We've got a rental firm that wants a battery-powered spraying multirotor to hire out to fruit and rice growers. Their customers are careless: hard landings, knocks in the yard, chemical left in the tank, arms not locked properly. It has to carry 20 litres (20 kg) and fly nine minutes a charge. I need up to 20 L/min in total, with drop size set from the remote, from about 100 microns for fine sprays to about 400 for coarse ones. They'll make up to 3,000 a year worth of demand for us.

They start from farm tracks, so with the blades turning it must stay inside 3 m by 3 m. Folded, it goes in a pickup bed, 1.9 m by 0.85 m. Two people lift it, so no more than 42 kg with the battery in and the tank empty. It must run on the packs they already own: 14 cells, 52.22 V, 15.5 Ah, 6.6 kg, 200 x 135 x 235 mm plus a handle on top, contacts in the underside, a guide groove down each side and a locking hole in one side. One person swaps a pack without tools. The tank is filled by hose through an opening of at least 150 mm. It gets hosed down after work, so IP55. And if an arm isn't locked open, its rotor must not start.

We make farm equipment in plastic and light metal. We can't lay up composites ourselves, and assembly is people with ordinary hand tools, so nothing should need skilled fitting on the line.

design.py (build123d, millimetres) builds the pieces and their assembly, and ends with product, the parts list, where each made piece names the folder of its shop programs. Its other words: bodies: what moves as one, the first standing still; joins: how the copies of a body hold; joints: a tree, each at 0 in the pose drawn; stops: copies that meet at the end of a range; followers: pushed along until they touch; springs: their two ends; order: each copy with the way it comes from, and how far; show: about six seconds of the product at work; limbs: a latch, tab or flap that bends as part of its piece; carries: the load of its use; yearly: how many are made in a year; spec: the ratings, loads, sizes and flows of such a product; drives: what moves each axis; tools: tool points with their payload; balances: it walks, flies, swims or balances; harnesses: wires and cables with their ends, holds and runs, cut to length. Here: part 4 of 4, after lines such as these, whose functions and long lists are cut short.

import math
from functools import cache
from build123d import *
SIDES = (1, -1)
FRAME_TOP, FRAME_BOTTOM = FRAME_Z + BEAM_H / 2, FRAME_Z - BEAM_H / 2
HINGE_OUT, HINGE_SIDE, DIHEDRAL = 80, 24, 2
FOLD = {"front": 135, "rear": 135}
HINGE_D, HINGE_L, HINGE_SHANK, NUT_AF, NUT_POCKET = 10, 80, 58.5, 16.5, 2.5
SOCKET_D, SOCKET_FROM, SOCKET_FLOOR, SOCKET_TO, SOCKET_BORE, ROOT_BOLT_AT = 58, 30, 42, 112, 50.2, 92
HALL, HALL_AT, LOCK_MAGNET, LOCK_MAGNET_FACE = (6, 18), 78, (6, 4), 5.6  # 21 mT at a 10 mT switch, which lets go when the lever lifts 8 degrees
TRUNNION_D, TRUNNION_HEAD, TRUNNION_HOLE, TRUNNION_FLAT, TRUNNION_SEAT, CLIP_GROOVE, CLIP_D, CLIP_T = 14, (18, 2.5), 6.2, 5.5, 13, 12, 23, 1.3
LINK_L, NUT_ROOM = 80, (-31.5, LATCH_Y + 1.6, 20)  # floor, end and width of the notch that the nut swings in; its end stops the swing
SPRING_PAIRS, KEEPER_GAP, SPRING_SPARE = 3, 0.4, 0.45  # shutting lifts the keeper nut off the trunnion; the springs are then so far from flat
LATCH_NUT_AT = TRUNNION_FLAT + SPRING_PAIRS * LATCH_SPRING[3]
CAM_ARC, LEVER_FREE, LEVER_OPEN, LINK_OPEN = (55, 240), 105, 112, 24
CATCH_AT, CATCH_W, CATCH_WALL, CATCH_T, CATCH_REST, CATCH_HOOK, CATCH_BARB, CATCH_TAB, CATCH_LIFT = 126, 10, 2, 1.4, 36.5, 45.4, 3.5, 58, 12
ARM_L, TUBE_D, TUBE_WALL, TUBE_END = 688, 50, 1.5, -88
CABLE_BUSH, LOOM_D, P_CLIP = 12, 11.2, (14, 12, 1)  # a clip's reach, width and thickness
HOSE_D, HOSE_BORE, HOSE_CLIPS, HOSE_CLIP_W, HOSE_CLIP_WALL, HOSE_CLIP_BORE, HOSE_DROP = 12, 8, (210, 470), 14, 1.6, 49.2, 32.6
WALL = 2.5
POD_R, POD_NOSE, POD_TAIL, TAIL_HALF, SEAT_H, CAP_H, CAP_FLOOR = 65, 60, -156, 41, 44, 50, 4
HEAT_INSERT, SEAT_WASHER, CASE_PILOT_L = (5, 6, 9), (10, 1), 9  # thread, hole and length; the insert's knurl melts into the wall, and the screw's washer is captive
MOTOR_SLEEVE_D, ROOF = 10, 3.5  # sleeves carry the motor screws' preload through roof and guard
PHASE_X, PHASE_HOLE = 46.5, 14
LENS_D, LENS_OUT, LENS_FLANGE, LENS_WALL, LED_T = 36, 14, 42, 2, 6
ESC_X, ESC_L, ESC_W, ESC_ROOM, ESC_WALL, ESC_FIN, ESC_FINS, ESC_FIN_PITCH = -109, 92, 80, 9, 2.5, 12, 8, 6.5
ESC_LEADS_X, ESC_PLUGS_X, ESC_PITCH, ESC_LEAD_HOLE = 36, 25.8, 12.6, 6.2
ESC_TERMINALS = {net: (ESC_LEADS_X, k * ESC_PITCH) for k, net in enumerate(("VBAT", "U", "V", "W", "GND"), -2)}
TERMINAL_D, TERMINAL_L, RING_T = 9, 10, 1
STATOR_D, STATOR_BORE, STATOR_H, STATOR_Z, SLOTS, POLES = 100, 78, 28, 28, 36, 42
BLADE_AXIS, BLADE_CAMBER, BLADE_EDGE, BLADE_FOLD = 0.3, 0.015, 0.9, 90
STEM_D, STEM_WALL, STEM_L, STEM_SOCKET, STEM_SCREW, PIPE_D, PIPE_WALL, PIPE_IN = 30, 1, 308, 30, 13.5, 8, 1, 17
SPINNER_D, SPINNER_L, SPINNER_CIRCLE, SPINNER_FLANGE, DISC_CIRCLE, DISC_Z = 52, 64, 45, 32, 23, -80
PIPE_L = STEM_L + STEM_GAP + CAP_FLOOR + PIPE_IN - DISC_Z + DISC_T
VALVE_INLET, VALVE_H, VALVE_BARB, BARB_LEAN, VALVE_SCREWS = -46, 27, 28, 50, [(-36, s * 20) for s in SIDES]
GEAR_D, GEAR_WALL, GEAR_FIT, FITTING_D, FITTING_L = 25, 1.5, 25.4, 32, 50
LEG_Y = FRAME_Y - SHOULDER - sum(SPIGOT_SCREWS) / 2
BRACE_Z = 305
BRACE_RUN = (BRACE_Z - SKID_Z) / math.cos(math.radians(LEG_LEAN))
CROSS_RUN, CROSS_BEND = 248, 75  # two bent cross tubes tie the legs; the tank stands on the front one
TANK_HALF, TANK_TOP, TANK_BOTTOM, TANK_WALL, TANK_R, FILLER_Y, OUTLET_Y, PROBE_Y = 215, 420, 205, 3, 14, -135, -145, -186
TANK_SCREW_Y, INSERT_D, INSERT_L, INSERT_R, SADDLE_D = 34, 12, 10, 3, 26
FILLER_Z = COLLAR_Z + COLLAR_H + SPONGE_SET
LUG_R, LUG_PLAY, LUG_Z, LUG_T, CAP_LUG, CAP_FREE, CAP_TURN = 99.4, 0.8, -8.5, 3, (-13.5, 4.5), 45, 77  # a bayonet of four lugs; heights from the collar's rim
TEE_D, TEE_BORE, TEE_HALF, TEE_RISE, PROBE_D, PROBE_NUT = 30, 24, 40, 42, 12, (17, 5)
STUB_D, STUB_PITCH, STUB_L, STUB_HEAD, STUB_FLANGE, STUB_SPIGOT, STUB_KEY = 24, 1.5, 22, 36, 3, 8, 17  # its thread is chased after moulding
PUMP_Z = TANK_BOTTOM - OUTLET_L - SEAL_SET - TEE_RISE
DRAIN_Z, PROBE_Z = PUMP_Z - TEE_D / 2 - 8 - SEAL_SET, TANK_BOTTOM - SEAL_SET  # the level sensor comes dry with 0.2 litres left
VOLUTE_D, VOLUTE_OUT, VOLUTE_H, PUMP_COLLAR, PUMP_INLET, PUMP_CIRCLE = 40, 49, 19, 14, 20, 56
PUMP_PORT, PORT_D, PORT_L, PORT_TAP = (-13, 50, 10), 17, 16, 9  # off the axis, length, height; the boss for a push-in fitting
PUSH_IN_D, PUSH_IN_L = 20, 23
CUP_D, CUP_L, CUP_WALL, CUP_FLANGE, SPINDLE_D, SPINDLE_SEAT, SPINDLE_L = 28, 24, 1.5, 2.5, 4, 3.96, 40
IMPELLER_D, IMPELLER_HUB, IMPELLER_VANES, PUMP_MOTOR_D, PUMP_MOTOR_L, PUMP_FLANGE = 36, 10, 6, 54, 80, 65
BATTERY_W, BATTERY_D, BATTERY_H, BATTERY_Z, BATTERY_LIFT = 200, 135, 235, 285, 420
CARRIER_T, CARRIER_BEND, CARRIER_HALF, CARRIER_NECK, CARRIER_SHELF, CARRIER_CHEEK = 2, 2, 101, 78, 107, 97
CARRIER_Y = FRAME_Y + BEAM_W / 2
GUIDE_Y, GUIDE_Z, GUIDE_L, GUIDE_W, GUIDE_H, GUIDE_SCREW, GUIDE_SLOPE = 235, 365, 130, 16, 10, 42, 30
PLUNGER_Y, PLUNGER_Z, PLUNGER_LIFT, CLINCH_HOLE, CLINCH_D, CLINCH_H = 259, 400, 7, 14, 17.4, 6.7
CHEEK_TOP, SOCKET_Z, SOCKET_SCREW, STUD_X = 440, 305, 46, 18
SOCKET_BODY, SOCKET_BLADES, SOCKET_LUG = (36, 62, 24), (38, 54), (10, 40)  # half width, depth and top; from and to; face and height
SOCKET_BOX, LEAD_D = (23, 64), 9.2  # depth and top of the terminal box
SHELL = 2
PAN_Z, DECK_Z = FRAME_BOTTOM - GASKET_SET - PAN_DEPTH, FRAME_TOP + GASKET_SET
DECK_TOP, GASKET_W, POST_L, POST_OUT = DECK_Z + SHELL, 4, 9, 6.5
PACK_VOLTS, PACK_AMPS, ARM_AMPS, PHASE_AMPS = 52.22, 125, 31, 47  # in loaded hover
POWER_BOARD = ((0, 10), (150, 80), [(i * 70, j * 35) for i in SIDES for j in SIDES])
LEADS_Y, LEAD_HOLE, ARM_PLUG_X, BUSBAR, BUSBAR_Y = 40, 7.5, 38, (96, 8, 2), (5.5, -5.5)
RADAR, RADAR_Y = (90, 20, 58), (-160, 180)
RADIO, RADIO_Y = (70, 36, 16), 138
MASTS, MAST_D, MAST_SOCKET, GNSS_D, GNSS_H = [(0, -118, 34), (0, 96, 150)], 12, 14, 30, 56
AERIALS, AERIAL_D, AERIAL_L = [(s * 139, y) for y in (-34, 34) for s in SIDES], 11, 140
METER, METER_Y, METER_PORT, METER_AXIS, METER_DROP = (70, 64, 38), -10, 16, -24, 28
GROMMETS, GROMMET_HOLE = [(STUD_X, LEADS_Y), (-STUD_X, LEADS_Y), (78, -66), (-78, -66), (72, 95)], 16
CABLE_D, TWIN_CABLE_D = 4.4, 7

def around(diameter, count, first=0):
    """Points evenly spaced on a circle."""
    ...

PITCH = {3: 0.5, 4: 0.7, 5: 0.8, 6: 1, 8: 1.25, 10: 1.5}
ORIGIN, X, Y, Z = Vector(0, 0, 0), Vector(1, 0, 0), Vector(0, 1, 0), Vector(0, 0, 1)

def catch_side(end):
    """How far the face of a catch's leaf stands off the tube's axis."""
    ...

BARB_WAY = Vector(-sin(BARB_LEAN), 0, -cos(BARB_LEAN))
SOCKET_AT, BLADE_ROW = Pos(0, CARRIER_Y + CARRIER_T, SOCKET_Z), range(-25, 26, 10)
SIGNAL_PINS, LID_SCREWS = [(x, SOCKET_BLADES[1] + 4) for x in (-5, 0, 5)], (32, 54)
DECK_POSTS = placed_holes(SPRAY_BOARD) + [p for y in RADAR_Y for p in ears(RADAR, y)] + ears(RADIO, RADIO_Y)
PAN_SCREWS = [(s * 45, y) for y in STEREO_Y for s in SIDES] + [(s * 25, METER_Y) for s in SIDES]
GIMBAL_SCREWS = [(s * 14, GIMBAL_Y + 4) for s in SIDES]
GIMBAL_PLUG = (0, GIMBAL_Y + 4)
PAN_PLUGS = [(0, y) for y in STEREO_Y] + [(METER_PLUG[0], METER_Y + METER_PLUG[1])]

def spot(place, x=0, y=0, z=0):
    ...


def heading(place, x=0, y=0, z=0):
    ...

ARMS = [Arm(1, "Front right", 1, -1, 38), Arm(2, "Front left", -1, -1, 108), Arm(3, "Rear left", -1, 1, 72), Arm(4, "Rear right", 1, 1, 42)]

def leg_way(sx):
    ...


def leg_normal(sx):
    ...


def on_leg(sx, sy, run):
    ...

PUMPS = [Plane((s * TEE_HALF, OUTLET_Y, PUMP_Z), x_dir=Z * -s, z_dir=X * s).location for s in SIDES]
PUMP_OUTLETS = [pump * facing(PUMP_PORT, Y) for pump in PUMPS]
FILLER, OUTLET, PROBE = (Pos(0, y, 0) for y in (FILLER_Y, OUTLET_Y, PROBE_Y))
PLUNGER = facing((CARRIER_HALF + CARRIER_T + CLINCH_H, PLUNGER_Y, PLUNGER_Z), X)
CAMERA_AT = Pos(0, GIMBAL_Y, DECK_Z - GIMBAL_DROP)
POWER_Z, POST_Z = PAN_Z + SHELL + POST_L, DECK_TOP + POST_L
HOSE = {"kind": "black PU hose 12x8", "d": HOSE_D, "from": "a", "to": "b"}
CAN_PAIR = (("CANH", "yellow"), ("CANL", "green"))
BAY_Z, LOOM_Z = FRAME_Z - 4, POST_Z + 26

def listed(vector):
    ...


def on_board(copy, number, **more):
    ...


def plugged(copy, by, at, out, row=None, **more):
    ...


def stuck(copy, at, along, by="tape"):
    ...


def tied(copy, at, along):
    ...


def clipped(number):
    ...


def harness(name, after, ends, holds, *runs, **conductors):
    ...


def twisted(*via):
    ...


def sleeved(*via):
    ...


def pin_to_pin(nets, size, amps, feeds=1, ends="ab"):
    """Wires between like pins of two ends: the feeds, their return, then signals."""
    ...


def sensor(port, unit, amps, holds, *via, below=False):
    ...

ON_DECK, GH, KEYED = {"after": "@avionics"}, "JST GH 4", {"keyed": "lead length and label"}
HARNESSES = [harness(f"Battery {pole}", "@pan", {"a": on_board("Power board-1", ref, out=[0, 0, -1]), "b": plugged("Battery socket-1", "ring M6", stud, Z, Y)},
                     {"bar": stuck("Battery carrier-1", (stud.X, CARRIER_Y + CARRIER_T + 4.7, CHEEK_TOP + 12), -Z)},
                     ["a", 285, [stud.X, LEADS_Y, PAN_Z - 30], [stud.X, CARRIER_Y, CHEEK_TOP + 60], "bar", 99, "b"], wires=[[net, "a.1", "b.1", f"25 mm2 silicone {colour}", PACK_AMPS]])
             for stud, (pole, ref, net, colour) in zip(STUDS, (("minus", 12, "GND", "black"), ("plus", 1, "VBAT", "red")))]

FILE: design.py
for a in ARMS:
    controller, down, out, across = a.one("Controller board"), heading(a.pod, z=-1), heading(a.pod, x=1), heading(a.pod, y=1)
    up, posts_x, front = heading(a.pod, z=1), ESC_X + ESC_LEADS_X, a.end == "front"
    rings = {net: plugged(post, "ring M4", spot(place, z=-TERMINAL_L), out, down) for post, (net, place) in zip(a.own("Controller terminal", count=5), a.terminals.items())}
    sag = [275, spot(a.root, sum(HOSE_CLIPS) / 2, -a.hand * 36, -40)] if front else [270, spot(a.root, sum(HOSE_CLIPS) / 2, 0, -65)]
    HARNESSES += [
        harness(f"Arm supply {a.n}", f"@drive {a.n}",
                {"plug": on_board("Power board-1", 1 + a.n), "can": on_board("Power board-1", 5 + a.n), "VBAT": rings["VBAT"], "GND": rings["GND"], "bus": on_board(controller, 6),
                 "input": on_board(controller, 7, fitted_in_place=True), "lock": plugged(a.one("Arm sensor"), "lead", spot(a.sensor, HALL[0] / 2, 0, HALL[1] - 2), out, up, pitch=1.2)},
                {"bay": {"at": [a.sx * ARM_PLUG_X, a.sy * 76 + POWER_BOARD[0][1], POWER_Z + 7], "along": [0, a.sy, 0]},
                 "root": {"by": a.one("Cable bush"), "at": spot(a.root, SOCKET_FLOOR - CABLE_BUSH / 2), "along": out},
                 "tip": stuck(a.one("Arm tube"), spot(a.pod, TUBE_END - 24, 0, -17.6), out, "glue")},
                ["plug", 15, "bay"], twisted("can", 70, [a.sx * 54, a.sy * 46 + POWER_BOARD[0][1], BAY_Z - 8], "bay"),
                sleeved("bay", 285 if front else 275, [a.sx * 32, a.sy * 108, BAY_Z - 12], [a.sx * 48, a.sy * 104, BAY_Z + 12], spot(a.corner, -25), spot(a.corner, HINGE_OUT), "root"),
                sleeved("root", 545, spot(a.root, ROOT_BOLT_AT, a.hand * 13), "tip"), twisted("lock", 515, spot(a.root, SOCKET_TO, -a.hand * 14), "tip"),
                *[["tip", 115, spot(a.pod, posts_x + 8, 0.7 * ESC_TERMINALS[net][1], 0), spot(a.pod, posts_x + 28, ESC_TERMINALS[net][1], 20), net] for net in ("VBAT", "GND")],
                twisted("tip", 80, "bus"), twisted("tip", 75, "input"),
                wires=[["VBAT", "plug.2", "VBAT.1", "AWG10 silicone red", ARM_AMPS], ["GND", "plug.1", "GND.1", "AWG10 silicone black", ARM_AMPS],
                       *[[net, f"can.{k}", f"bus.{k}", f"AWG26 silicone {colour}", 0.05] for k, (net, colour) in enumerate(CAN_PAIR, 1)],
                       *pin_to_pin(["+3V3", "GND", "LOCK"], "AWG28 silicone", 0.01, ends=("input", "lock"))]),
        harness(f"Phases {a.n}", f"Case screw-{4 * a.n}",
                {**{phase: rings[phase] for phase in "UVW"}, "b": plugged(a.one("Stator winding"), "bullet", spot(a.motor, 45.5, 0, STATOR_Z - 5), down, across, pitch=7, mm2=6)},
                {"roof": stuck(a.one("Motor seat"), spot(a.pod, -8, 0, SEAT_H - ROOF - 5.8), out, "glue")},
                *[[phase, 57, "roof"] for phase in "UVW"], ["roof", 100, spot(a.pod, 28, 0, 22), spot(a.pod, PHASE_X, 0, SEAT_H), "b"],
                wires=[[phase, f"{phase}.1", f"b.{k}", f"AWG10 silicone {colour}", PHASE_AMPS] for k, (phase, colour) in enumerate(zip("UVW", ("blue", "yellow", "orange")), 1)]),
        harness(f"Pod {a.n}", f"@lamp {a.n}",
                {"a": on_board(controller, 8), "light": plugged(a.one("Arm light"), "JST PH 2", spot(a.lens, z=-LENS_WALL), heading(a.pod, x=-1), across),
                 "valve": plugged(a.one("Solenoid valve"), "JST XH 2", spot(a.valve, -18, 30, 23), up, across)},
                {"fork": {"at": spot(a.pod, -50, 10, 10), "along": out}}, ["a", 55, "fork", 110, "light"], ["fork", 70, "valve"],
                wires=[[net, f"a.{k}", to, f"AWG24 silicone {colour}", amps] for k, (net, to, colour, amps) in enumerate((
                    ("+12V", "light.1", "red", 0.2), ("LIGHT", "light.2", "green", 0.2), ("+12V", "valve.1", "red", 0.35), ("VALVE", "valve.2", "blue", 0.35)), 1)]),
        harness(f"Atomizer lead {a.n}", f"@lamp {a.n}",
                {"a": on_board(controller, 9, fitted_in_place=True), "b": plugged(a.one("Atomizer motor"), "lead", spot(a.atomizer, 10, 0, -WALL), up, across, pitch=2)}, {},
                twisted("a", 496, spot(a.pod, -72, -29, -6), spot(a.pod, -25, -24, -6), spot(a.pod, 8, -8, -14), spot(a.valve, 10.2), spot(a.atomizer, 9.5, 0, 30), "b"),
                wires=pin_to_pin(["VSPIN", "GND", "SPIN"], "AWG20 silicone", 4.8)),
        harness(f"Arm hose {a.n}", f"Nose screw-{2 * a.n}",
                {"a": plugged("Flow meter-1", "fitting", (a.sx * (METER_PORT + METER[0] / 2), METER_Y + a.sy * METER_PORT, PAN_Z + METER_AXIS), X * a.sx),
                 "b": plugged(a.one("Solenoid valve"), "fitting", spot(a.valve, *(X * VALVE_INLET + BARB_WAY * VALVE_BARB)), heading(a.valve, *BARB_WAY))},
                {"frame": clipped(a.n), **{name: {"by": clip, "at": spot(place, z=-HOSE_DROP), "along": out} for name, clip, place in zip(("inner", "outer"), a.own("Hose clip", count=2), a.clips)}},
                ["a", 174 if front else 193, [a.sx * 95, a.sy * 70, PAN_Z - 18], "frame", 370 if front else 345, spot(a.root, 70, 0, -105), "inner", *sag,
                 "outer", 200 if front else 180, spot(a.pod, VALVE_INLET - 60, 0, -82), "b"], cables=[HOSE]),
    ]

for n, s, pump in zip((1, 2), SIDES, PUMPS):
    (x, y), level_end = GROMMETS[1 + n], Vector(0, PROBE_Y - 9, PROBE_Z - 5)
    ties = {f"t{k}": tied(f"Leg-{n}", on_leg(s, -1, run) - Y * (GEAR_D / 2 + 3.6), -leg_way(s)) for k, run in enumerate((520, 380, 195), 1)}
    lead = harness(f"Pump lead {n}", "Leg screw-8",
                   {"a": on_board("Spray board-1", 1 + n, **KEYED, **ON_DECK), "b": plugged(f"Pump motor-{n}", "lead", spot(pump, z=VOLUTE_H + CUP_FLANGE + PUMP_MOTOR_L), X * s)},
                   {"window": stuck("Deck-1", (s * 103, 5, DECK_TOP + 3.6), -Y), **ties},
                   ["a", 130, [s * 70, 52, LOOM_Z + 8], "window", 320, [x + 4 * s, y + 18, FRAME_TOP], [x, y, PAN_Z + 15], [x, y, PAN_Z - 15], [s * 125, -LEG_Y - 20, PAN_Z - 85], "t1", 141, "t2", 195,
                    *[listed(on_leg(s, -1, run) - Y * (FITTING_D / 2 + 8)) for run in (BRACE_RUN + FITTING_L / 2, CROSS_RUN - FITTING_L / 2)], "t3", 190, "b"],
                   cables=[{"kind": "3x0.25 cable", "d": CABLE_D, "from": "a", "to": "b", "cores": [[f"VPUMP{n}", "1", "1", "red", 2], ["GND", "2", "2", "black", 2], [f"PUMP{n}", "3", "3", "white", 0.01]]}])
    if s > 0:
        lead["ends"] |= {"input": on_board("Spray board-1", 5, **ON_DECK), "level": plugged("Level sensor-1", "lead", level_end, -Y)}
        lead["runs"] += [["input", 90, [60, 28, LOOM_Z + 4], "window"], ["t3", 375, listed(level_end + (240, 10, -30)), listed(level_end + (30, -30, -5)), "level"]]
        lead["cables"].append({"kind": "3x0.14 cable", "d": 3.6, "from": "input", "to": "level", "cores": [["+12V", "1", "1", "red", 0.02], ["GND", "2", "2", "black", 0.02], ["LEVEL", "3", "3", "white", 0.01]]})
    HARNESSES += [lead, harness(f"Pump hose {n}", "Leg screw-8",
                                {"a": plugged(f"Hose fitting-{n}", "fitting", spot(PUMP_OUTLETS[n - 1], z=PUSH_IN_L + 2), Y), "b": plugged("Flow meter-1", "fitting", (s * METER_PORT, METER_Y, PAN_Z + METER_AXIS - METER_DROP), -Z)},
                                {"brace": clipped(4 + n)}, ["a", 335, [s * 170, -5, PUMP_Z + 40], "brace", 425, [s * 160, METER_Y, TANK_TOP + 45], "b"], cables=[HOSE])]
    for k, name, y, tapes, lengths in ((n, "Front", -8, [(106, 95), (122, 20)], (105, 85, 70)), (n + 2, "Side", 8, [(124, 100)], (125, 80))):
        ends = {"a": plugged("Radio module-1", "U.FL", (s * 28, RADIO_Y + y, POST_Z + RADIO[2]), Z, exit=[s, 0, 0], **KEYED), "b": plugged(f"Radio aerial-{k}", "lead", (*AERIALS[k - 1], DECK_Z + 10), Z)}
        holds = {f"t{i}": stuck("Deck-1", (s * u, v, DECK_TOP + 1.1), -Y) for i, (u, v) in enumerate(tapes, 1)}
        HARNESSES.append(harness(f"{name} aerial lead {n}", "@avionics", ends, holds, ["a", *[item for pair in zip(lengths, [*holds, "b"]) for item in pair]], cables=[{"kind": "coax", "d": 1.8, "from": "a", "to": "b"}]))

PAN_TAPE = PAN_Z + SHELL + 1.4
HARNESSES += [
    harness("Flight board supply", "@pan", {"a": on_board("Power board-1", 10), "b": on_board("Flight board-1", 1, **ON_DECK)}, {}, twisted("a", 145, [68, -20, FRAME_TOP + 15], "b"),
            wires=pin_to_pin(["+12VA", "+12VB", "+12VC", "GND", "CANH", "CANL"], "AWG22 silicone", 0.85, 3)),
    harness("Spray board supply", "@pan", {"a": on_board("Power board-1", 11), "b": on_board("Spray board-1", 1, **ON_DECK)}, {}, twisted("a", 135, [-68, 22, FRAME_TOP + 15], "b"),
            wires=pin_to_pin(["VSPRAY", "GND", "CANH", "CANL"], "AWG20 silicone", 4.2)),
    harness("Flow meter lead", "@pan", {"a": on_board("Spray board-1", 4, **KEYED, **ON_DECK), "b": plugged("Flow meter-1", GH, (*PAN_PLUGS[2], PAN_Z + 6), Z, X, **KEYED)}, {},
            twisted("a", 185, [66, 28, FRAME_TOP], [30, -10, BAY_Z + 10], "b"), wires=pin_to_pin(["+12V", "GND", "FLOW1", "FLOW2"], "AWG28 silicone", 0.1)),
    harness("Battery data lead", "@pan", {"a": on_board("Flight board-1", 10, fitted_in_place=True, **ON_DECK), "b": plugged("Battery socket-1", "lead", spot(SOCKET_AT, 0, 6, SOCKET_BOX[1]), Z)},
            {"bar": stuck("Battery carrier-1", (0, CARRIER_Y + CARRIER_T + 2.3, CHEEK_TOP + 12), -Z)},
            ["a", 530, [56, -57, LOOM_Z + 8], [72, -42, DECK_Z], [74, 10, BAY_Z + 4], [72, 80, BAY_Z - 8], *[[*GROMMETS[4], PAN_Z + s * 15] for s in SIDES], [36, 150, CHEEK_TOP + 130], [0, CARRIER_Y + 10, CHEEK_TOP + 60], "bar", 90, "b"],
            cables=[{"kind": "3x0.08 twisted cable", "d": CABLE_D, "from": "a", "to": "b", "cores": [[net, pin, pin, colour, 0.05] for net, pin, colour in zip(("GND", "SCANH", "SCANL"), "123", ("black", "yellow", "green"))]}]),
    harness("Video lead", "@avionics", {"a": plugged("Radio module-1", "U.FL", (28, RADIO_Y - 14, POST_Z + RADIO[2]), Z, exit=[0, -1, 0], **KEYED), "b": plugged("Gimbal motor-1", "lead", (4, GIMBAL_PLUG[1], DECK_Z + 6), Z)},
            {f"t{k}": stuck("Deck-1", (x, y, DECK_TOP + 1.1), -Y) for k, (x, y) in enumerate(((55, 70), (55, -30), (62, -140)), 1)},
            ["a", 70, "t1", 105, "t2", 115, "t3", 105, [50, -180, POST_Z], "b"], cables=[{"kind": "coax", "d": 1.8, "from": "a", "to": "b"}]),
    sensor("front stereo", plugged("Stereo camera-1", GH, (*PAN_PLUGS[0], PAN_Z + 6), Z, X), 0.25, {"t": stuck("Belly pan-1", (-14, -80, PAN_TAPE), -Y)}, 170, [-65, -52, FRAME_TOP], [-20, -50, BAY_Z], "t", 60, below=True),
    sensor("rear stereo", plugged("Stereo camera-2", GH, (*PAN_PLUGS[1], PAN_Z + 6), Z, X), 0.25, {"t": stuck("Belly pan-1", (-12, 78, PAN_TAPE), Y)}, 205, [-65, -30, FRAME_TOP], [-16, 45, BAY_Z - 8], "t", 60, below=True),
    sensor("front radar", plugged("Radar-1", GH, (26, RADAR_Y[0] + RADAR[1] / 2, LOOM_Z), Y, X), 0.42, {}, 90),
    sensor("rear radar", plugged("Radar-2", GH, (20, RADAR_Y[1] - RADAR[1] / 2, LOOM_Z), -Y, X), 0.42, {"t": stuck("Radio module-1", (14, RADIO_Y - 8, POST_Z + RADIO[2] + 1.4), Y)}, 165, [22, 40, LOOM_Z], "t", 45),
    sensor("radio", plugged("Radio module-1", GH, (-22, RADIO_Y - RADIO[1] / 2, POST_Z + 8), -Y, X), 0.5, {}, 150, [-24, 40, LOOM_Z]),
    sensor("camera", plugged("Gimbal motor-1", GH, (-1.5, GIMBAL_PLUG[1], DECK_Z + 6), Z, Y), 0.25, {"t": stuck("Deck-1", (-30, -135, DECK_TOP + 1.4), -Y)}, 80, "t", 100, [-30, -175, DECK_TOP + 3], [-12, -192, POST_Z + 12]),
    sensor("front RTK", plugged("RTK antenna-1", "lead", (0, MASTS[0][1] + GNSS_D / 2, DECK_TOP + MASTS[0][2]), Y, X, pitch=1.2), 0.1, {}, 45),
    sensor("rear RTK", plugged("RTK antenna-2", "lead", (0, MASTS[1][1] - 10, DECK_TOP + MASTS[1][2] - 10), -Z, X, pitch=1.2), 0.1,
           {"t": tied("Tall mast-1", (0, MASTS[1][1] - MAST_D / 2 - 1.4, LOOM_Z + 35), Z)}, 140, [0, 40, LOOM_Z], "t", 72),
]


# ---------------------------------------------------------------- pieces
def made(name, material, finish, folder=None, **more):
    return {name: {"folder": folder or name.lower().replace(" ", "_"), "material": material, "finish": finish, **more}}


def bought(name, what, material, finish, grams, **more):
    return {name: {"bought": what, "material": material, "finish": finish, "grams": grams, **more}}


def standard(what, *names):
    return {name: {"bought": what, "finish": "stainless steel"} for name in names}


def thread(size, start, end, male=False, pitch=None):
    return {"male": male, "d": size, "pitch": pitch or PITCH[size], "from": list(start), "to": list(end)}


def upright_threads(size, points, low, high):
    return [thread(size, (x, y, low), (x, y, high)) for x, y in points]


ALLOY, NYLON, ANODISED, BLACK, GREY = "aluminium 6061-T6", "PA6-GF30", "#1f2023 anodised", "#1c1d20 plastic", "#4a4f59 plastic"
MOTOR_KIT = "frameless brushless outrunner motor kit 100 x 28, 36N42P, 59 rpm/V, 52 V 4600 W, sensorless"
SPINNER = "sealed hollow-shaft brushless motor with driver, 52 V 350 W, 0.22 N m, 15000 rpm, sensorless"
PUMP_DRIVE = "sealed brushless motor with driver and magnet coupling, 52 V 100 W, 9000 rpm, sensorless"
GIMBAL = "FPV camera with coaxial video output on a one-axis gimbal motor with magnetic encoder, 12 V 3 W"
INDEX_PLUNGER = "spring index plunger M10 x 1, pin 5"
PIECES = {
    **{k: v for a in ARMS for kind in ("corner", "root") for k, v in made(f"{a.name} {kind}", ALLOY, ANODISED).items()},
    **{k: v for name in ("Long beam", "Short beam", "Latch lever", "Stem", "Leg", "Skid", "Brace", "Cross tube", "Short mast", "Tall mast") for k, v in made(name, ALLOY, ANODISED).items()},
    **{k: v for name in ("Motor seat", "Seat cap", "Motor guard", "Atomizer housing", "Leg socket", "Gear tee", "Tank saddle") for k, v in made(name, NYLON, BLACK).items()},
    **{k: v for name in ("Inner spacer", "Outer spacer") for k, v in made(name, ALLOY, "aluminium").items()},
    **{k: v for name in ("Controller case", "Stator carrier", "Rotor bell") for k, v in made(name, "aluminium A380", "#26282c paint").items()},
    **{k: v for name in ("Controller board", "Power board", "Flight board", "Spray board") for k, v in made(name, "FR4", "green").items()},
    **made("Latch trunnion", "stainless steel 304", "stainless steel"),
    **made("Motor shaft", "stainless steel 420", "stainless steel"),
    **made("Busbar", "copper", "tin"),
    **made("Back iron", "mild steel S235", "black paint"),
    **made("Hose clip", "PA6", "#8d9096 plastic", flexible=True),
    **{k: v for name in ("Battery guide", "Front latch catch", "Rear latch catch", "Feed pipe") for k, v in made(name, "PA6", BLACK).items()},
    **made("Light lens", "PC", "#35e06a plastic"),
    **made("Hub clamp", ALLOY, ANODISED),
    **made("Hub sleeve", "stainless steel 303", "stainless steel"),
    **made("CCW propeller blade", NYLON, "#3a3e45 plastic"),
    **made("CW propeller blade", NYLON, "#3a3e45 plastic"),
    **made("Stem bush", "rubber EPDM", "black rubber"),
    **made("Stem boot", "rubber EPDM", "black rubber"),
    **made("Upper disc", "acetal (POM)", BLACK),
    **made("Lower disc", "acetal (POM)", BLACK),
    **made("Skid sleeve", "foam", "black rubber"),
    **made("Skid cap", "rubber EPDM", "black rubber"),
    **made("Tank", "HDPE", "#e9e2dc plastic"),
    **made("Filler collar", "HDPE", BLACK),
    **made("Filler cap", "PP", BLACK),
    **made("Outlet stub", "PP-GF30", BLACK, threads=[thread(STUB_D, Z * -STUB_L, Z * -2 * STUB_PITCH, True, STUB_PITCH)]),
    **made("Outlet tee", "PP-GF30", BLACK, threads=[thread(STUB_D, Y * TEE_RISE, Y * (TEE_RISE - STUB_L), False, STUB_PITCH)]),
    **made("Pump housing", "PP-GF30", BLACK),
    **made("Pump cup", "PP-GF30", BLACK),
    **made("Impeller", "PPS-GF40", "#b9a27a plastic"),
    **made("Battery carrier", "aluminium 5052-H32", ANODISED),
    **made("Battery stay", "aluminium 5052-H32", ANODISED),
    **made("Belly pan", "PC-ABS", BLACK),
    **made("Deck", "PC-ABS", BLACK),
    **made("Canopy", "PC-ABS", GREY),
    **{k: v for name in ("Canopy gasket", "Frame gasket", "Seat gasket", "Controller gasket") for k, v in made(name, "foam", "black rubber").items()},
    **bought("Hinge bush", "flanged plain bearing 10 x 12 x 10, carbon-filled PEEK, 150 MPa", "PEEK", "#4b4b4b plastic", 0.8),
    **bought("Hinge bolt", "fitted hexagon bolt M10 x 80, A4-80, ground shank", "stainless steel 316", "stainless steel", 60,
             threads=[thread(HINGE_D, Z * -HINGE_SHANK, Z * -HINGE_L, True)]),
    **bought("Latch link", "eye bolt DIN 444 LB M6 x 80, A4", "stainless steel 316", "stainless steel", 22, threads=[thread(6, X * -20, X * -LINK_L, True)]),
    **bought("Latch spring", "disc spring stack, 3 x 2 of DIN 2093 A 12.5", "stainless steel 301", "stainless steel", 3),
    **bought("Hinge spring", "disc spring stack, 4 nested DIN 2093 A 20", "stainless steel 301", "stainless steel", 8),
    **bought("Lever pin", "coiled spring pin ISO 8750 6 x 20, A2", "stainless steel 301", "stainless steel", 3),  # 6.25 across when free
    **bought("Blade spring", "disc spring DIN 2093 C 25", "stainless steel 301", "stainless steel", 2),
    **bought("Thrust washer", "alumina thrust washer 4.2 x 8 x 1", "ceramic", "white plastic", 0.2),
    **bought("Sensor seal", "flat EPDM gasket 12 x 18 x 2", "rubber EPDM", "black rubber", 0.4),
    **bought("Arm tube", "roll-wrapped carbon fibre tube 50 x 47, cut and drilled", "carbon fibre", "#17181a plastic", 195),
    **bought("Arm light", "potted green LED module, 12 V 2 W", "PC", "#35e06a plastic", 6),
    **bought("Thermal pad", "silicone thermal pad 6 W/mK, 1 thick", "silicone", "#7f9fc0 plastic", 3),
    **bought("Controller terminal", "solder-in screw terminal M4, 9 x 10, 130 A", "brass", "tin", 4.8, threads=[thread(4, Z * -TERMINAL_L, -Z)]),
    **bought("Motor sleeve", "knurled compression limiter 6.4 x 10 x 6 with an 18 mm flange", "stainless steel 303", "stainless steel", 5),
    **bought("Seat screw", "socket screw M5 x 20 with captive washer and locking patch, A2", "stainless steel 304", "stainless steel", 4.6, threads=[thread(5, ORIGIN, Z * (SEAT_WASHER[1] - 20), True)]),
    **bought("Motor stator", MOTOR_KIT, "electrical steel M270-35A", "steel", 365),
    **bought("Stator winding", MOTOR_KIT, "copper", "copper", 185),
    **bought("Rotor magnets", MOTOR_KIT, "NdFeB", "nickel", 150),
    **bought("Shaft washer", "large washer DIN 9021 M6, A2", "stainless steel 304", "stainless steel", 3),
    **bought("Friction washer", "PTFE thrust washer 12 x 28 x 1", "PTFE", "white plastic", 1),
    **bought("Solenoid valve", "solenoid valve, normally shut, 12 V 4 W, barb 8, push-in 8", "PP", BLACK, 70, threads=upright_threads(3, VALVE_SCREWS, 0, 7)),
    **bought("Atomizer motor", SPINNER, "aluminium", ANODISED, 215, threads=upright_threads(3, around(SPINNER_CIRCLE, 2), -WALL, -WALL - 7)),
    **bought("Atomizer spindle", SPINNER, "stainless steel 316", "stainless steel", 85, threads=upright_threads(3, around(DISC_CIRCLE, 3), DISC_Z, DISC_Z + 6)),
    **bought("Tank insert", "blind knurled brass insert M5, 12 x 10", "brass", "brass", 8, threads=[thread(5, ORIGIN, Z * (1 - INSERT_L))]),
    **bought("Filler seal", "closed-cell EPDM foam gasket 181 x 191 x 4", "foam", "black rubber", 2),
    **bought("Outlet seal", "flat EPDM gasket 24 x 36 x 2", "rubber EPDM", "black rubber", 1),
    **bought("Strainer", "sprayer basket strainer 160 x 90", "PP", "white plastic", 52),
    **bought("Vent valve", "push-in rubber breather valve for a 16 mm hole", "rubber EPDM", "black rubber", 1),
    **bought("Outlet filter", "push-on suction filter 24 x 40, 50 mesh", "rubber EPDM", "black rubber", 7),
    **bought("Level sensor", "optical liquid level sensor M12 x 1, 12 V", "PPSU", BLACK, 10, threads=[thread(PROBE_D, ORIGIN, Z * -11, True, 1)]),
    **bought("Sensor nut", "plastic locknut M12 x 1", "PP", BLACK, 1, threads=[thread(PROBE_D, ORIGIN, Z * PROBE_NUT[1], False, 1)]),
    **bought("Drain plug", "hexagon screw plug M12 x 1", "PP", BLACK, 4, threads=[thread(PROBE_D, ORIGIN, Z * -11, True, 1)]),
    **bought("Hose fitting", "push-in fitting for 12 mm hose, M12 x 1 with sealing ring", "PP", BLACK, 9, threads=[thread(PROBE_D, ORIGIN, Z * (2 - PORT_TAP), True, 1)]),
    **bought("Impeller magnet", "encapsulated ring magnet 23 x 10 x 16, 6 poles", "NdFeB", GREY, 34),
    **bought("Pump motor", PUMP_DRIVE, "aluminium", ANODISED, 165, threads=upright_threads(3, around(PUMP_CIRCLE, 4), 0, 7)),
    **bought("Pump coupling", PUMP_DRIVE, "steel", "steel", 110),
    **bought("Battery", "lithium flight battery 14S 52.22 V 15.5 Ah with protection, thermistor, fuse, CAN and power button", "PC", "#cfc6c2 plastic", 6600),
    **bought("Battery socket", "six-blade battery socket 60 V 400 A with three signal pins and M6 terminals", "PBT-GF30", BLACK, 170,
             threads=[*[thread(5, X * s * SOCKET_SCREW, (s * SOCKET_SCREW, 10, 0)) for s in SIDES], *[thread(6, (s * STUD_X, *SOCKET_LUG), (s * STUD_X, 2, SOCKET_LUG[1])) for s in SIDES],
                      *[thread(3, (0, SOCKET_BOX[0], z), (0, SOCKET_BOX[0] - 8, z)) for z in LID_SCREWS]]),
    **bought("Terminal lid", "terminal cover of the battery socket", "PBT-GF30", BLACK, 9),
    **bought("Clinch nut", "self-clinching nut M10 x 1 with knurled shank, for a 14 mm hole", "stainless steel 303", "stainless steel", 9, threads=[thread(10, ORIGIN, Z * (0.2 - CARRIER_T - CLINCH_H), False, 1)]),
    **bought("Plunger body", INDEX_PLUNGER, "stainless steel 303", "stainless steel", 21, threads=[thread(10, ORIGIN, Z * -(CARRIER_T + CLINCH_H), True, 1)]),
    **bought("Plunger pin", INDEX_PLUNGER, "stainless steel 303", BLACK, 9),
    **bought("Arm sensor", "potted Hall switch 10 mT, 3.3 V, with leads", "PBT-GF30", BLACK, 2),
    **bought("Sensor magnet", "disc magnet 6 x 4, N52", "NdFeB", "nickel", 0.9),
    **bought("P-clip", "cushioned P-clip 12 mm, M5", "stainless steel 304", "black rubber", 5),
    **bought("Cable bush", "slit rubber cable bush 24 x 11 x 12", "rubber EPDM", "black rubber", 5),
    **bought("Grommet", "rubber grommet 9 x 16 x 2", "rubber EPDM", "black rubber", 1),
    **bought("Twin grommet", "rubber grommet 7 x 16 x 2", "rubber EPDM", "black rubber", 1.5),
    **bought("Lead grommet", "rubber grommet 4 x 16 x 2", "rubber EPDM", "black rubber", 1.5),
    **bought("Phase grommet", "rubber grommet 11 x 14 x 3.5", "rubber EPDM", "black rubber", 1),
    **bought("Board damper", "silicone damping grommet M3, 30 Shore A", "silicone", "#7f9fc0 plastic", 0.2),
    **bought("Radar", "phased-array radar module 24 GHz, CAN, 12 V 5 W", "PC", GREY, 110),
    **bought("Radio module", "four-port radio link 2.4 and 5.8 GHz with video encoder, 12 V 6 W", "aluminium", "aluminium", 55),
    **bought("RTK antenna", "helical RTK antenna with receiver and compass, CAN, 12 V 1 W", "ASA", BLACK, 30),
    **bought("Radio aerial", "bulkhead dipole aerial 2.4 and 5.8 GHz", "TPU", BLACK, 14, threads=[thread(6, ORIGIN, Z * 10, True)]),
    **bought("Stereo camera", "sealed stereo vision sensor, CAN, 12 V 3 W", "PC", BLACK, 70, threads=upright_threads(3, [(x, 0) for x, _ in PAN_SCREWS[:2]], 0, -7)),
    **bought("Flow meter", "two-channel electromagnetic flow meter 2 x 12 L/min, 12 V 1 W", "PP", BLACK, 160, threads=upright_threads(3, [(x, 0) for x, _ in PAN_SCREWS[-2:]], 0, -7)),
    **bought("Gimbal motor", GIMBAL, "aluminium", ANODISED, 35, threads=upright_threads(3, [(x, 4) for x, _ in GIMBAL_SCREWS], 0, -6.5)),
    **bought("Gimbal camera", GIMBAL, "PC", BLACK, 22),
    "Bearing inner ring": {"bought": "BEARING 6002"},
    "Bearing outer ring": {"bought": "BEARING 6002"},
    "Pump seal": {"bought": "ORING 40x2", "material": "rubber FKM"},
    "Valve seal": {"bought": "ORING 28x2", "material": "rubber FKM"},
    "Unit seal": {"bought": "ORING 14x1.5", "material": "rubber EPDM"},
    "Seat insert": {"bought": "INSERT M5x9"},
    **standard("ISO7380 M3x6", "Controller screw"),  # set with medium thread lock
    **standard("ISO7380 M3x8", "Valve screw", "Atomizer screw", "Sensor screw", "Lid screw"),
    **standard("ISO7380 M3x12", "Disc screw"),  # set with medium thread lock
    **standard("ISO7380 M3x16", "Pump screw"),  # set with medium thread lock
    **standard("ISO7380 M4x8", "Terminal screw"),
    **standard("ISO7380 M5x12", "Socket screw", "Cover screw", "Stay screw"),
    **standard("ISO7380 M5x35", "Stay bolt"),
    **standard("ISO7380 M5x40", "Gear bolt"),
    **standard("ISO7380 M6x8", "Lug screw"),
    **standard("ISO7380 M6x20", "Beam screw", "Leg screw", "Motor screw"),  # set with medium thread lock
    **standard("ISO7380 M8x30", "Hub screw"),  # set with medium thread lock
    **standard("ISO4762 M5x55", "Tank screw"),  # set with medium thread lock
    **standard("ISO4762 M5x65", "Root bolt"),
    **standard("ISO4762 M6x12", "Shaft screw"),  # set with medium thread lock
    **standard("TAPPING 2.9x9.5", "Nose screw", "Guide screw", "Board screw", "Canopy screw", "Stem screw", "Rim screw"),
    **standard("TAPPING 2.9x13", "Damper screw"),
    **standard("TAPPING 2.9x19", "Case screw"),
    **standard("ISO7040 M5", "Root nut", "Gear nut", "Stay nut"),
    **standard("ISO7040 M6", "Latch nut", "Keeper nut"),
    **standard("ISO7040 M10", "Hinge nut"),
    **standard("ISO4035 M6", "Aerial nut"),
    **standard("DIN6799 12", "Trunnion clip"),
    **standard("ISO2338 4x40", "Pump spindle"),
}


# ---------------------------------------------------------------- bodies, joints, order
def copies(piece, *numbers):
    return [f"{piece}-{n}" for n in numbers]


def first(piece, count, skip=0):
    return copies(piece, *range(skip + 1, skip + count + 1))


def put(what, way=None, travel=0, **more):
    return {"put": [what] if isinstance(what, str) else what, **({"from": list(way), "travel": travel} if travel else {}), **more}


def group(name, *steps):
    return {"group": name, "steps": list(steps)}


def hinge(name, on, moves, place, sign=1, **more):
    return {"name": name, "type": "hinge", "on": on, "moves": moves, "at": spot(place), "axis": heading(place, z=sign), **more}


def blade_copies(a):
    return first("CCW propeller blade" if a.hand > 0 else "CW propeller blade", 2, 2 * (a.n > 2))


def stowed(a, pointing):
    """Both blades folded to one side and turned to point so many degrees from the arm, toward its fold."""
    return {f"blade fold {a.n}a": BLADE_FOLD - 6, f"blade fold {a.n}b": 6 - BLADE_FOLD, f"rotor {a.n}": pointing - 90 - a.hand * a.turn}


def unlatched(a):
    return {f"latch lever {a.n}": LEVER_FREE, f"latch link {a.n}": LINK_OPEN}


def cleared(a):
    """What moves before an arm folds: the rear arm of a side goes first, under the front one."""
    if a.end == "rear":
        return {**stowed(a, 90), **unlatched(a)}
    rear = ARMS[4 - a.n]
    return {**cleared(rear), f"arm fold {rear.n}": FOLD["rear"], **stowed(a, 180), **unlatched(a)}


BODIES = {"frame": ["Front right corner-1"]}
JOINS, JOINTS, STOPS, LIMBS, FOLLOWERS, SPRINGS, DRIVES, ARM_STEPS, PROPELLER_STEPS = ([] for _ in range(9))
for a in ARMS:
    n, one, own = a.n, a.one, a.own
    root_copy, corner_copy, blades = f"{a.name} root-1", f"{a.name} corner-1", blade_copies(a)
    inner, outer, washers, shaft_screws = (own(piece, count=2) for piece in ("Bearing inner ring", "Bearing outer ring", "Shaft washer", "Shaft screw"))
    bushes, clips, clamps, stem_screws = (own(piece, count=2) for piece in ("Hinge bush", "Hose clip", "Hub clamp", "Stem screw"))
    sleeves, shims, gaskets = own("Hub sleeve", count=4), own("Friction washer", count=4), own("Seat gasket", count=2)
    terminals, terminal_screws, inserts = own("Controller terminal", count=5), own("Terminal screw", count=5), own("Seat insert", count=4)
    catch, corner_bush = f"{a.end.capitalize()} latch catch-{2 - n % 2}", f"Cable bush-{n + 4}"
    BODIES |= {
        f"arm {n}": [root_copy, *bushes, *clips, *inner, *washers, *shaft_screws, *stem_screws, catch, *gaskets, *terminals, *terminal_screws, *inserts,
                     *own("Arm tube", "Cable bush", "Arm sensor", "Root bolt", "Root nut", "Motor seat", "Seat cap", "Motor guard", "Light lens", "Arm light", "Controller case", "Controller board", "Thermal pad", "Stator carrier",
                          "Motor stator", "Stator winding", "Motor shaft", "Inner spacer", "Solenoid valve", "Feed pipe", "Stem", "Stem boot", "Atomizer housing", "Atomizer motor",
                          "Controller gasket", "Phase grommet", "Valve seal", "Stem bush"),
                     *own("Nose screw", "Valve screw", "Atomizer screw", count=2), *own("Controller screw", count=3), *own("Case screw", "Seat screw", "Motor screw", "Motor sleeve", count=4)],
        f"link {n}": own("Latch trunnion", "Trunnion clip", "Latch spring"),
        f"bolt {n}": own("Latch link", "Latch nut", "Keeper nut"),
        f"lever {n}": own("Latch lever", "Lever pin", "Sensor magnet"),
        f"hub {n}": [*own("Rotor bell", "Back iron", "Rotor magnets", "Outer spacer"), *outer, *clamps, *sleeves, *shims, *own("Blade spring", count=2), *own("Hub screw", count=4)],
        f"blade {n}a": blades[:1],
        f"blade {n}b": blades[1:],
        f"disc {n}": own("Atomizer spindle", "Upper disc", "Lower disc") + own("Disc screw", count=3),
    }
    # The thermal pad sticks by its own tack, the feed pipe sits in the valve's push-in collet, and the outer rings also get retaining compound
    JOINS += [*[[bush, root_copy, "press"] for bush in bushes], *[[clip, one("Arm tube"), "clamp"] for clip in clips], *[[race, one("Rotor bell"), "press"] for race in outer],
              [one("Arm tube"), root_copy, "glue"], [one("Cable bush"), root_copy, "press"], [corner_bush, corner_copy, "press"], [one("Arm sensor"), root_copy, "glue"], [catch, one("Arm tube"), "glue"],
              *[[strip, one("Seat cap"), "glue"] for strip in gaskets], *[[post, one("Controller board"), "solder"] for post in terminals], *[[insert, one("Motor seat"), "press"] for insert in inserts + own("Motor sleeve", count=4)],
              *[[one(p), one(q), how] for p, q, how in (
                  ("Lever pin", "Latch lever", "press"), ("Light lens", "Motor seat", "glue"), ("Arm light", "Light lens", "glue"),
                  ("Thermal pad", "Controller case", "glue"), ("Motor shaft", "Stator carrier", "press"), ("Motor stator", "Stator carrier", "glue"), ("Back iron", "Rotor bell", "glue"),
                  ("Rotor magnets", "Back iron", "glue"), ("Feed pipe", "Solenoid valve", "press"), ("Stem", "Atomizer housing", "glue"), ("Stem boot", "Stem", "press"),
                  ("Stem bush", "Stem", "glue"), ("Stem bush", "Seat cap", "press"), ("Sensor magnet", "Latch lever", "glue"), ("Motor seat", "Arm tube", "glue"), ("Controller gasket", "Controller case", "glue"),
                  ("Phase grommet", "Motor seat", "snap"))]]
    # The latch holds an open arm, and the hinge spring's squeeze on the bushes a folded one
    JOINTS += [
        hinge(f"latch link {n}", "frame", f"link {n}", a.trunnion, -a.hand, range=[0, LINK_OPEN], after={f"latch lever {n}": LEVER_FREE}, holds_by="hand"),
        {"name": f"latch draw {n}", "type": "slide", "on": f"link {n}", "moves": f"bolt {n}", "at": spot(a.trunnion), "axis": heading(a.trunnion, x=1), "range": [-KEEPER_GAP, SPRING_SPARE]},
        hinge(f"latch lever {n}", f"bolt {n}", f"lever {n}", a.eye, -1, range=[0, LEVER_OPEN], after={f"latch catch {n}": CATCH_LIFT}, holds_by=[one("Latch lever"), root_copy]),
        hinge(f"arm fold {n}", "frame", f"arm {n}", a.hinge, a.hand, range=[0, FOLD[a.end]], after=cleared(a), holds_by=[bushes[0], corner_copy]),
        hinge(f"rotor {n}", f"arm {n}", f"hub {n}", a.hub, a.hand),
        *[hinge(f"blade fold {n}{k}", f"hub {n}", f"blade {n}{k}", place, a.hand, range=[-BLADE_FOLD, BLADE_FOLD], holds_by=[shim, blade])
          for k, place, shim, blade in zip("ab", a.blades, shims[::2], blades)],
        hinge(f"atomizer {n}", f"arm {n}", f"disc {n}", a.atomizer * Pos(0, 0, DISC_Z), a.hand),
    ]
    STOPS += [{"joint": f"arm fold {n}", "at": at, "between": [root_copy, corner_copy]} for at in (0, FOLD[a.end])]
    STOPS += [{"joint": f"latch draw {n}", "at": -KEEPER_GAP, "between": own("Keeper nut", "Latch trunnion")}, {"joint": f"latch link {n}", "at": LINK_OPEN, "between": [one("Latch nut"), corner_copy]}]
    leaf = (TUBE_D / 2 + CATCH_WALL + 0.5, catch_side(a.end) - CATCH_T / 2)
    LIMBS.append({"name": f"latch catch {n}", "of": catch, "box": [[leaf[0], leaf[1] - CATCH_T, -CATCH_W], [CATCH_TAB + 1, leaf[1] + CATCH_T + CATCH_BARB, CATCH_W]],
                  "at": spot(a.catch, *leaf), "axis": heading(a.catch, z=-1), "range": [0, CATCH_LIFT]})
    FOLLOWERS.append({"joint": f"latch draw {n}", "between": [one("Latch lever"), root_copy], "toward": -1})
    SPRINGS.append({"copy": one("Latch spring"), "from": [f"link {n}", spot(a.trunnion, -TRUNNION_FLAT)], "to": [f"bolt {n}", spot(a.trunnion, -LATCH_NUT_AT)]})
    DRIVES += [{"joint": f"rotor {n}", "by": own("Motor stator", "Rotor magnets"), "rated": 9, "peak": 20, "speed": 3080 * 6, "brake": False},
               {"joint": f"atomizer {n}", "by": own("Atomizer motor", "Atomizer spindle"), "rated": 0.22, "peak": 0.45, "speed": 15000 * 6, "brake": False}]

    up, down, out, back, side = (heading(a.pod, *way) for way in (Z, -Z, X, -X, Y))
    pin_up, pin_down, pin_out, beside = (heading(a.hinge, *way) for way in (Z, -Z, X, Y * -a.hand))
    ARM_STEPS += [
        group(f"boom {n}", put(root_copy), put(bushes[0], pin_up, 25), put(bushes[1], pin_down, 25), put(one("Cable bush"), out, 90), put(one("Arm tube"), out, 80),
              put(one("Root bolt"), up, 75), put(one("Root nut"), down, 15), put(one("Arm sensor"), beside, 30)),
        put(corner_bush, heading(a.corner, x=-1), 45), put(f"@boom {n}", pin_out, 70), put(one("Hinge bolt"), pin_up, 90), put(one("Hinge spring"), pin_down, 25), put(one("Hinge nut"), pin_down, 25),
        put(one("Latch trunnion"), pin_up, 80), put(one("Trunnion clip"), beside, 25),
        *[put(one(piece), beside, 30) for piece in ("Keeper nut", "Latch spring", "Latch nut")], put(one("Latch link"), pin_out, 90),
        group(f"lever {n}", put(one("Latch lever")), put(one("Sensor magnet"), -Vector(beside), 20)), put(f"@lever {n}", path=[listed(Vector(pin_out) * 2), listed(Vector(beside) * 40)]),
        put(one("Lever pin"), pin_up, 40), put(catch, out, 500), put(clips[0], out, 420), put(clips[1], out, 160),
        group(f"bell {n}", put(one("Rotor bell")), put([inner[0], outer[0]], up, 50), put(one("Outer spacer"), up, 40), put(one("Inner spacer"), up, 40), put([inner[1], outer[1]], up, 30),
              put(one("Back iron"), down, 40), put(one("Rotor magnets"), down, 45)),
        group(f"motor {n}", put(one("Stator carrier")), put(one("Motor shaft"), up, 60), put(washers[0], down, 20), put(shaft_screws[0], down, 30),
              put(own("Motor stator", "Stator winding"), up, 60), put(f"@bell {n}", up, 60), put(washers[1], up, 20), put(shaft_screws[1], up, 30)),
        group(f"bridge {n}", put(one("Controller board")), put(terminals, down, 20)),
        group(f"controller {n}", put(one("Controller case")), put(one("Thermal pad"), down, 20), put(f"@bridge {n}", down, 20), put(own("Controller screw", count=3), down, 30), put(one("Controller gasket"), down, 30)),
        group(f"drive {n}", put(one("Motor seat")), put(inserts, down, 15), put(one("Phase grommet"), up, 15), put(own("Motor sleeve", count=4), down, 55), put(one("Motor guard"), up, 20),
              put(f"@motor {n}", up, 40), put(own("Motor screw", count=4), down, 70),
              put(f"@controller {n}", up, 40), put(own("Case screw", count=4), up, 35), put(terminal_screws[1:4], down, 50)),
        put(f"@drive {n}", up, 40), put(terminal_screws[::4], down, 80),
        group(f"lamp {n}", put(one("Light lens")), put(one("Arm light"), back, 15)),
        put(f"@lamp {n}", down, 40),
        group(f"atomizer {n}", put(one("Atomizer housing")), put(own("Atomizer motor", "Atomizer spindle"), down, 95), put(own("Atomizer screw", count=2), up, 45)),
        group(f"lance {n}", put(one("Seat cap")), put(gaskets, up, 10), put(one("Valve seal"), up, 60),
              put(one("Solenoid valve"), path=[listed(Vector(heading(a.valve, *-BARB_WAY)) * 37), listed(Vector(up) * 60)]), put(own("Valve screw", count=2), down, 45), put(one("Feed pipe"), down, 50),
              group(f"stem {n}", put(one("Stem")), put(one("Stem bush"), up, 35)), put(f"@stem {n}", down, PIPE_L),
              put(stem_screws[0], side, 20), put(one("Stem boot"), down, PIPE_L), put(f"@atomizer {n}", down, 125), put(stem_screws[1], side, 20),
              put(one("Upper disc"), down, 15), put(one("Lower disc"), down, 15), put(own("Disc screw", count=3), down, 20)),
        put(f"@lance {n}", down, 40), put(own("Seat screw", count=4), down, 70), put(own("Nose screw", count=2), down, 65),
    ]
    PROPELLER_STEPS += [put(clamps[0], up, 20), put(sleeves, up, 20), put(shims[::2], up, 20), put(blades, up, 50), put(shims[1::2], up, 20),
                        put(own("Blade spring", count=2), up, 20), put(clamps[1], up, 20), put(own("Hub screw", count=4), up, 40)]

PUMP_STEPS, GEAR_STEPS = [], []

for n, s, pump in zip((1, 2), SIDES, PUMPS):
    BODIES[f"pump wheel {n}"] = [f"Pump coupling-{n}", f"Impeller-{n}", f"Impeller magnet-{n}"]
    JOINS += [[f"Pump spindle-{n}", f"Pump cup-{n}", "press"], [f"Impeller magnet-{n}", f"Impeller-{n}", "glue"]]
    JOINTS.append(hinge(f"pump {n}", "frame", f"pump wheel {n}", pump * Pos(0, 0, VOLUTE_H), -1))
    DRIVES.append({"joint": f"pump {n}", "by": [f"Pump motor-{n}", f"Pump coupling-{n}"], "rated": 0.1, "peak": 0.25, "speed": 9000 * 6, "brake": False})
    PUMP_STEPS += [
        group(f"wheel {n}", put(f"Impeller-{n}"), put(f"Impeller magnet-{n}", X * s, 25)),
        group(f"wet end {n}", put(f"Pump cup-{n}"), put(f"Pump spindle-{n}", X * -s, 45), put(f"@wheel {n}", X * -s, 40), put(f"Thrust washer-{n}", X * -s, 20), put(f"Pump seal-{n}", X * -s, 25)),
        group(f"pump {n}", put(f"Pump housing-{n}"), put(f"@wet end {n}", X * s, 25), put([f"Pump motor-{n}", f"Pump coupling-{n}"], X * s, 40), put(first("Pump screw", 4, 4 * n - 4), X * -s, 45), put(f"Hose fitting-{n}", Y, 20)),
        put(f"@pump {n}", X * s, 25),
    ]
    legs = [(b.n, b.sy) for b in ARMS if b.sx == s]
    bolts = [2 * (k + tier) - i for k, _ in legs for tier in (0, 4) for i in (0, 1)]
    GEAR_STEPS += [
        group(f"runner {n}", put(f"Skid-{n}"), *[put(f"{piece}-{k}", Y * sy, travel) for k, sy in legs for piece, travel in (("Gear tee", 380), ("Skid sleeve", 320), ("Skid cap", 25))]),
        group(f"gear {n}", put(f"Brace-{n}"), *[put(f"Gear tee-{k + 4}", Y * sy, 50) for k, sy in legs], put([f"Leg-{k}" for k, _ in legs], leg_way(s), 330), put([f"Gear tee-{k + 8}" for k, _ in legs], -leg_way(s), 270),
              put(f"@runner {n}", -leg_way(s), 50), put([f"Leg socket-{k}" for k, _ in legs], leg_way(s), 60),
              put(copies("Gear bolt", *bolts), leg_normal(s), 50), put(copies("Gear nut", *bolts), -leg_normal(s), 15),
              *[put(copies(piece, 15 + 2 * k, 24 + k), Y * sy * way, 50) for k, sy in legs for piece, way in (("Gear bolt", 1), ("Gear nut", -1))]),
    ]

PAN_RUBBERS = [*first("Grommet", 2), "Twin grommet-1", *first("Lead grommet", 2), "Vent valve-2"]
BODIES |= {"camera": ["Gimbal camera-1"], "cap": ["Filler cap-1", "Filler seal-1", "Vent valve-1"], "battery": ["Battery-1"], "plunger": ["Plunger pin-1"]}
JOINS += [*[[f"{piece}-{a.n}", f"Skid-{1 if a.sx > 0 else 2}", "press"] for a in ARMS for piece in ("Skid sleeve", "Skid cap")],
          *[[f"{a.name} corner-1", f"{kind} beam-{1 if s > 0 else 2}", "glue"] for a in ARMS for kind, s in (("Long", a.sx), ("Short", -a.sy))],  # epoxy fills the spigots' play
          *[[insert, "Tank-1", "press"] for insert in first("Tank insert", 4)],  # their knurls are pressed in hot
          *[[bar, "Power board-1", "solder"] for bar in first("Busbar", 2)], *[[housing, "Outlet tee-1", "weld"] for housing in first("Pump housing", 2)],
          # The sheet flows into the clinch nut's knurl
          ["Clinch nut-1", "Battery carrier-1", "press"], ["Filler collar-1", "Tank-1", "weld"], ["Outlet filter-1", "Outlet stub-1", "press"], ["Strainer-1", "Filler collar-1", "rests"], ["Filler seal-1", "Filler cap-1", "press"],
          *[[mast, other, "glue"] for k, mast in ((1, "Short mast-1"), (2, "Tall mast-1")) for other in ("Deck-1", f"RTK antenna-{k}")],
          ["Canopy gasket-1", "Deck-1", "glue"], ["Frame gasket-1", "Deck-1", "glue"], ["Frame gasket-2", "Belly pan-1", "glue"], ["Vent valve-1", "Filler cap-1", "snap"],
          *[[rubber, "Belly pan-1", "snap"] for rubber in PAN_RUBBERS], *[[damper, "Flight board-1", "snap"] for damper in first("Board damper", 4)]]
JOINTS += [
    hinge("camera tilt", "frame", "camera", CAMERA_AT * Rot(0, 90, 0), range=[-20, 60]),
    hinge("filler cap", "frame", "cap", FILLER * Pos(0, 0, FILLER_Z), range=[0, CAP_TURN], holds_by=["Filler seal-1", "Filler collar-1"]),  # turned past its ramps, it lifts off
    {"name": "battery lock", "type": "slide", "on": "frame", "moves": "plunger", "at": spot(PLUNGER), "axis": [1, 0, 0], "range": [0, PLUNGER_LIFT], "holds_by": ["Plunger body-1", "Plunger pin-1"]},
    {"name": "battery lift", "type": "slide", "on": "frame", "moves": "battery", "at": [0, GUIDE_Y, GUIDE_Z], "axis": [0, 0, 1], "range": [0, BATTERY_LIFT], "after": {"battery lock": PLUNGER_LIFT}, "holds_by": "hand", "comes_out": True},
]
DRIVES.append({"joint": "camera tilt", "by": ["Gimbal motor-1", "Gimbal camera-1"], "rated": 0.02, "peak": 0.05, "speed": 90, "brake": False})

ORDER = [
    put("Short beam-1"), put("Front right corner-1", X, 50), put("Front left corner-1", -X, 50), put(first("Beam screw", 4), -Y, 25), put(first("Long beam", 2), Y, 50),
    group("rear end", put("Short beam-2"), put("Rear right corner-1", X, 50), put("Rear left corner-1", -X, 50)), put("@rear end", Y, 50),
    group("battery bay", put("Battery carrier-1"), put("Clinch nut-1", X, 10), put("Battery guide-1", -X, 15), put("Battery guide-2", X, 15), put(first("Guide screw", 2), X, 15), put(first("Guide screw", 2, 2), -X, 15),
          put("Battery socket-1", Y, 120), put(first("Socket screw", 2), -Y, 20), put(["Plunger body-1", "Plunger pin-1"], X, 30)),
    put("@battery bay", Y, 60), put(first("Beam screw", 4, 4), Y, 25),
    group("pan", put("Belly pan-1"), put("Frame gasket-2", Z, 10), put(PAN_RUBBERS, Z, 25),
          put(first("Unit seal", 3), -Z, 10), put([*first("Stereo camera", 2), "Flow meter-1"], -Z, 15), put(first("Sensor screw", 6), Z, 30),
          group("distribution", put("Power board-1"), put(first("Busbar", 2), -Z, 10)), put("@distribution", Z, 20), put(first("Board screw", 4), Z, 40)),
    put("@pan", -Z, 50), put(first("P-clip", 4), -Z, 20), put(first("Cover screw", 4, 4), -Z, 20), put(first("Rim screw", 4, 4), -Z, 20),
    put(first("Lug screw", 2), Y, 110), put("Terminal lid-1", Y, 100), put(first("Lid screw", 2), Y, 100),
    group("pump set", put("Outlet tee-1"), *PUMP_STEPS, put("Sensor seal-2", -Z, 10), put("Drain plug-1", -Z, 20)),
    group("lid", put("Filler cap-1"), put("Filler seal-1", -Z, 30), put("Vent valve-1", Z, 10)),
    group("tank", put("Tank-1"), put(copies("Tank insert", 1, 4), X, 15), put(copies("Tank insert", 2, 3), -X, 15), put("Filler collar-1", Z, 35),
          put("Sensor seal-1", -Z, 25), put("Level sensor-1", -Z, 40), put("Sensor nut-1", Z, 340),
          put("Outlet stub-1", Z, 380), put("Outlet seal-1", -Z, 30), put("@pump set", -Z, 30), put("Outlet filter-1", Z, 360), put("Strainer-1", Z, 160),
          put("@lid", Z, 35, turn={"at": spot(FILLER), "axis": [0, 0, 1], "angle": CAP_FREE})),
    group("undercarriage", *GEAR_STEPS, put("@gear 1"), put(first("Cross tube", 2), -leg_normal(1), 45), put("@gear 2", leg_normal(-1), 45),
          *[put(f"{piece}-{16 + 2 * a.n}", Y * a.sy * way, 50) for a in ARMS for piece, way in (("Gear bolt", 1), ("Gear nut", -1))],
          put(copies("Tank saddle", 1, 4), -X, 15), put(copies("Tank saddle", 2, 3), X, 15), put("@tank", -Y, 320),
          put("P-clip-5", X, 20), put(copies("Tank screw", 1, 4), X, 65), put("P-clip-6", -X, 20), put(copies("Tank screw", 2, 3), -X, 65)),
    put("@undercarriage", -Z, 470), put(first("Leg screw", 4), X, 30), put(first("Leg screw", 4, 4), -X, 30),
    put("Battery stay-1", Z, 40), put(first("Stay screw", 2), Y, 20), put(first("Stay bolt", 2), -Y, 45),
    *[put(f"Stay nut-{n}", path=[[0, -120, 0], [s * 260, 0, 0]]) for n, s in zip((1, 2), SIDES)], put(first("Stay nut", 2, 2), Y, 15),
    *ARM_STEPS,
    group("autopilot", put("Flight board-1"), put(first("Board damper", 4), Z, 15)),
    group("avionics", put("Deck-1"), put("Frame gasket-1", -Z, 20), put("Unit seal-4", -Z, 10), put(["Gimbal motor-1", "Gimbal camera-1"], -Z, 15), put(first("Sensor screw", 2, 6), Z, 20),
          put(first("Radio aerial", 4), -Z, 20), put(first("Aerial nut", 4), Z, 15), put("@autopilot", Z, 20), put(first("Damper screw", 4), Z, 30),
          put(["Spray board-1", "Radio module-1", *first("Radar", 2)], Z, 20), put(first("Board screw", len(DECK_POSTS), 4), Z, 70),
          put(["Short mast-1", "Tall mast-1"], Z, 30), put(first("RTK antenna", 2), Z, 20), put("Canopy gasket-1", Z, 220)),
    put("@avionics", Z, 160), put(first("Cover screw", 4), Z, 20), put(first("Rim screw", 4), Z, 20),
    put("Canopy-1", Z, 220), *[put(first("Canopy screw", 2, 1 - s), path=[[0, 0, -20], [s * 60, 0, 0]]) for s in SIDES],
    *PROPELLER_STEPS,
    put("Battery-1", Z, 700, aside={"Plunger pin-1": [PLUNGER_LIFT, 0, 0]}),
]

SHOW_TURNS = 1440
SPINNING = {f"{kind} {a.n}": turns for a in ARMS for kind, turns in (("rotor", SHOW_TURNS), ("atomizer", 2 * SHOW_TURNS))} | {"pump 1": SHOW_TURNS, "pump 2": SHOW_TURNS}


def after_flight(*poses):
    return {joint: value + SHOW_TURNS * joint.startswith("rotor") for pose in poses for joint, value in pose.items()}


FLOWS = [{"of": "water", "bar": 1, "in": [0, OUTLET_Y, TANK_BOTTOM + 60], "out": spot(place, z=PUSH_IN_L), "bore": 5} for place in PUMP_OUTLETS]
FLOWS += [{"of": "water", "bar": 1, "in": spot(a.valve, *(X * VALVE_INLET + BARB_WAY * (VALVE_BARB - 2))), "out": spot(a.valve, z=PIPE_IN - PIPE_L + 2), "bore": 5} for a in ARMS[:1]]

product = {
    "name": "Agricultural spraying quadcopter drone, 20 L",
    "yearly": 3000,
    "pieces": PIECES,
    "bodies": BODIES,
    "joins": JOINS,
    "joints": JOINTS,
    "stops": STOPS,
    "limbs": LIMBS,
    "followers": FOLLOWERS,
    "springs": SPRINGS,
    "drives": DRIVES,
    "tools": [{"on": "Tank-1", "at": [0, -60, BRACE_Z], "payload_kg": 20}],
    "balances": True,
    "harnesses": HARNESSES,
    "order": ORDER,
    "show": [
        {"move": {**SPINNING, "camera tilt": 45}, "light": True, "seconds": 3.5, "steady": True},
        {"move": after_flight(*[stowed(a, 180 if a.end == "front" else 90) for a in ARMS], *[{f"latch catch {a.n}": CATCH_LIFT} for a in ARMS]), "seconds": 0.6},
        {"move": {f"latch lever {a.n}": LEVER_FREE for a in ARMS}, "seconds": 0.3},
        {"move": after_flight(*[unlatched(a) | {f"latch catch {a.n}": 0} for a in ARMS]), "seconds": 0.2},
        {"move": {f"arm fold {a.n}": 95 for a in ARMS[2:]}, "seconds": 0.8},
        {"move": after_flight(*[stowed(a, 0) | {f"arm fold {a.n}": FOLD[a.end]} for a in ARMS[2:]]), "seconds": 0.6},
        {"move": {f"arm fold {a.n}": FOLD[a.end] for a in ARMS[:2]}, "seconds": 1},
    ],
    "carries": [{"on": ["Tank-1"], "newtons": 200}],
    # Bay, canopy and motor seats are shut by foam gaskets, O-rings and grommets, and the bay breathes through a valve.
    "spec": {"grams": 33200, "volts": 52.22, "watts": 5400, "run_hours": 0.15, "ip": 55, "use": "outdoor, wet", "flows": FLOWS},
}
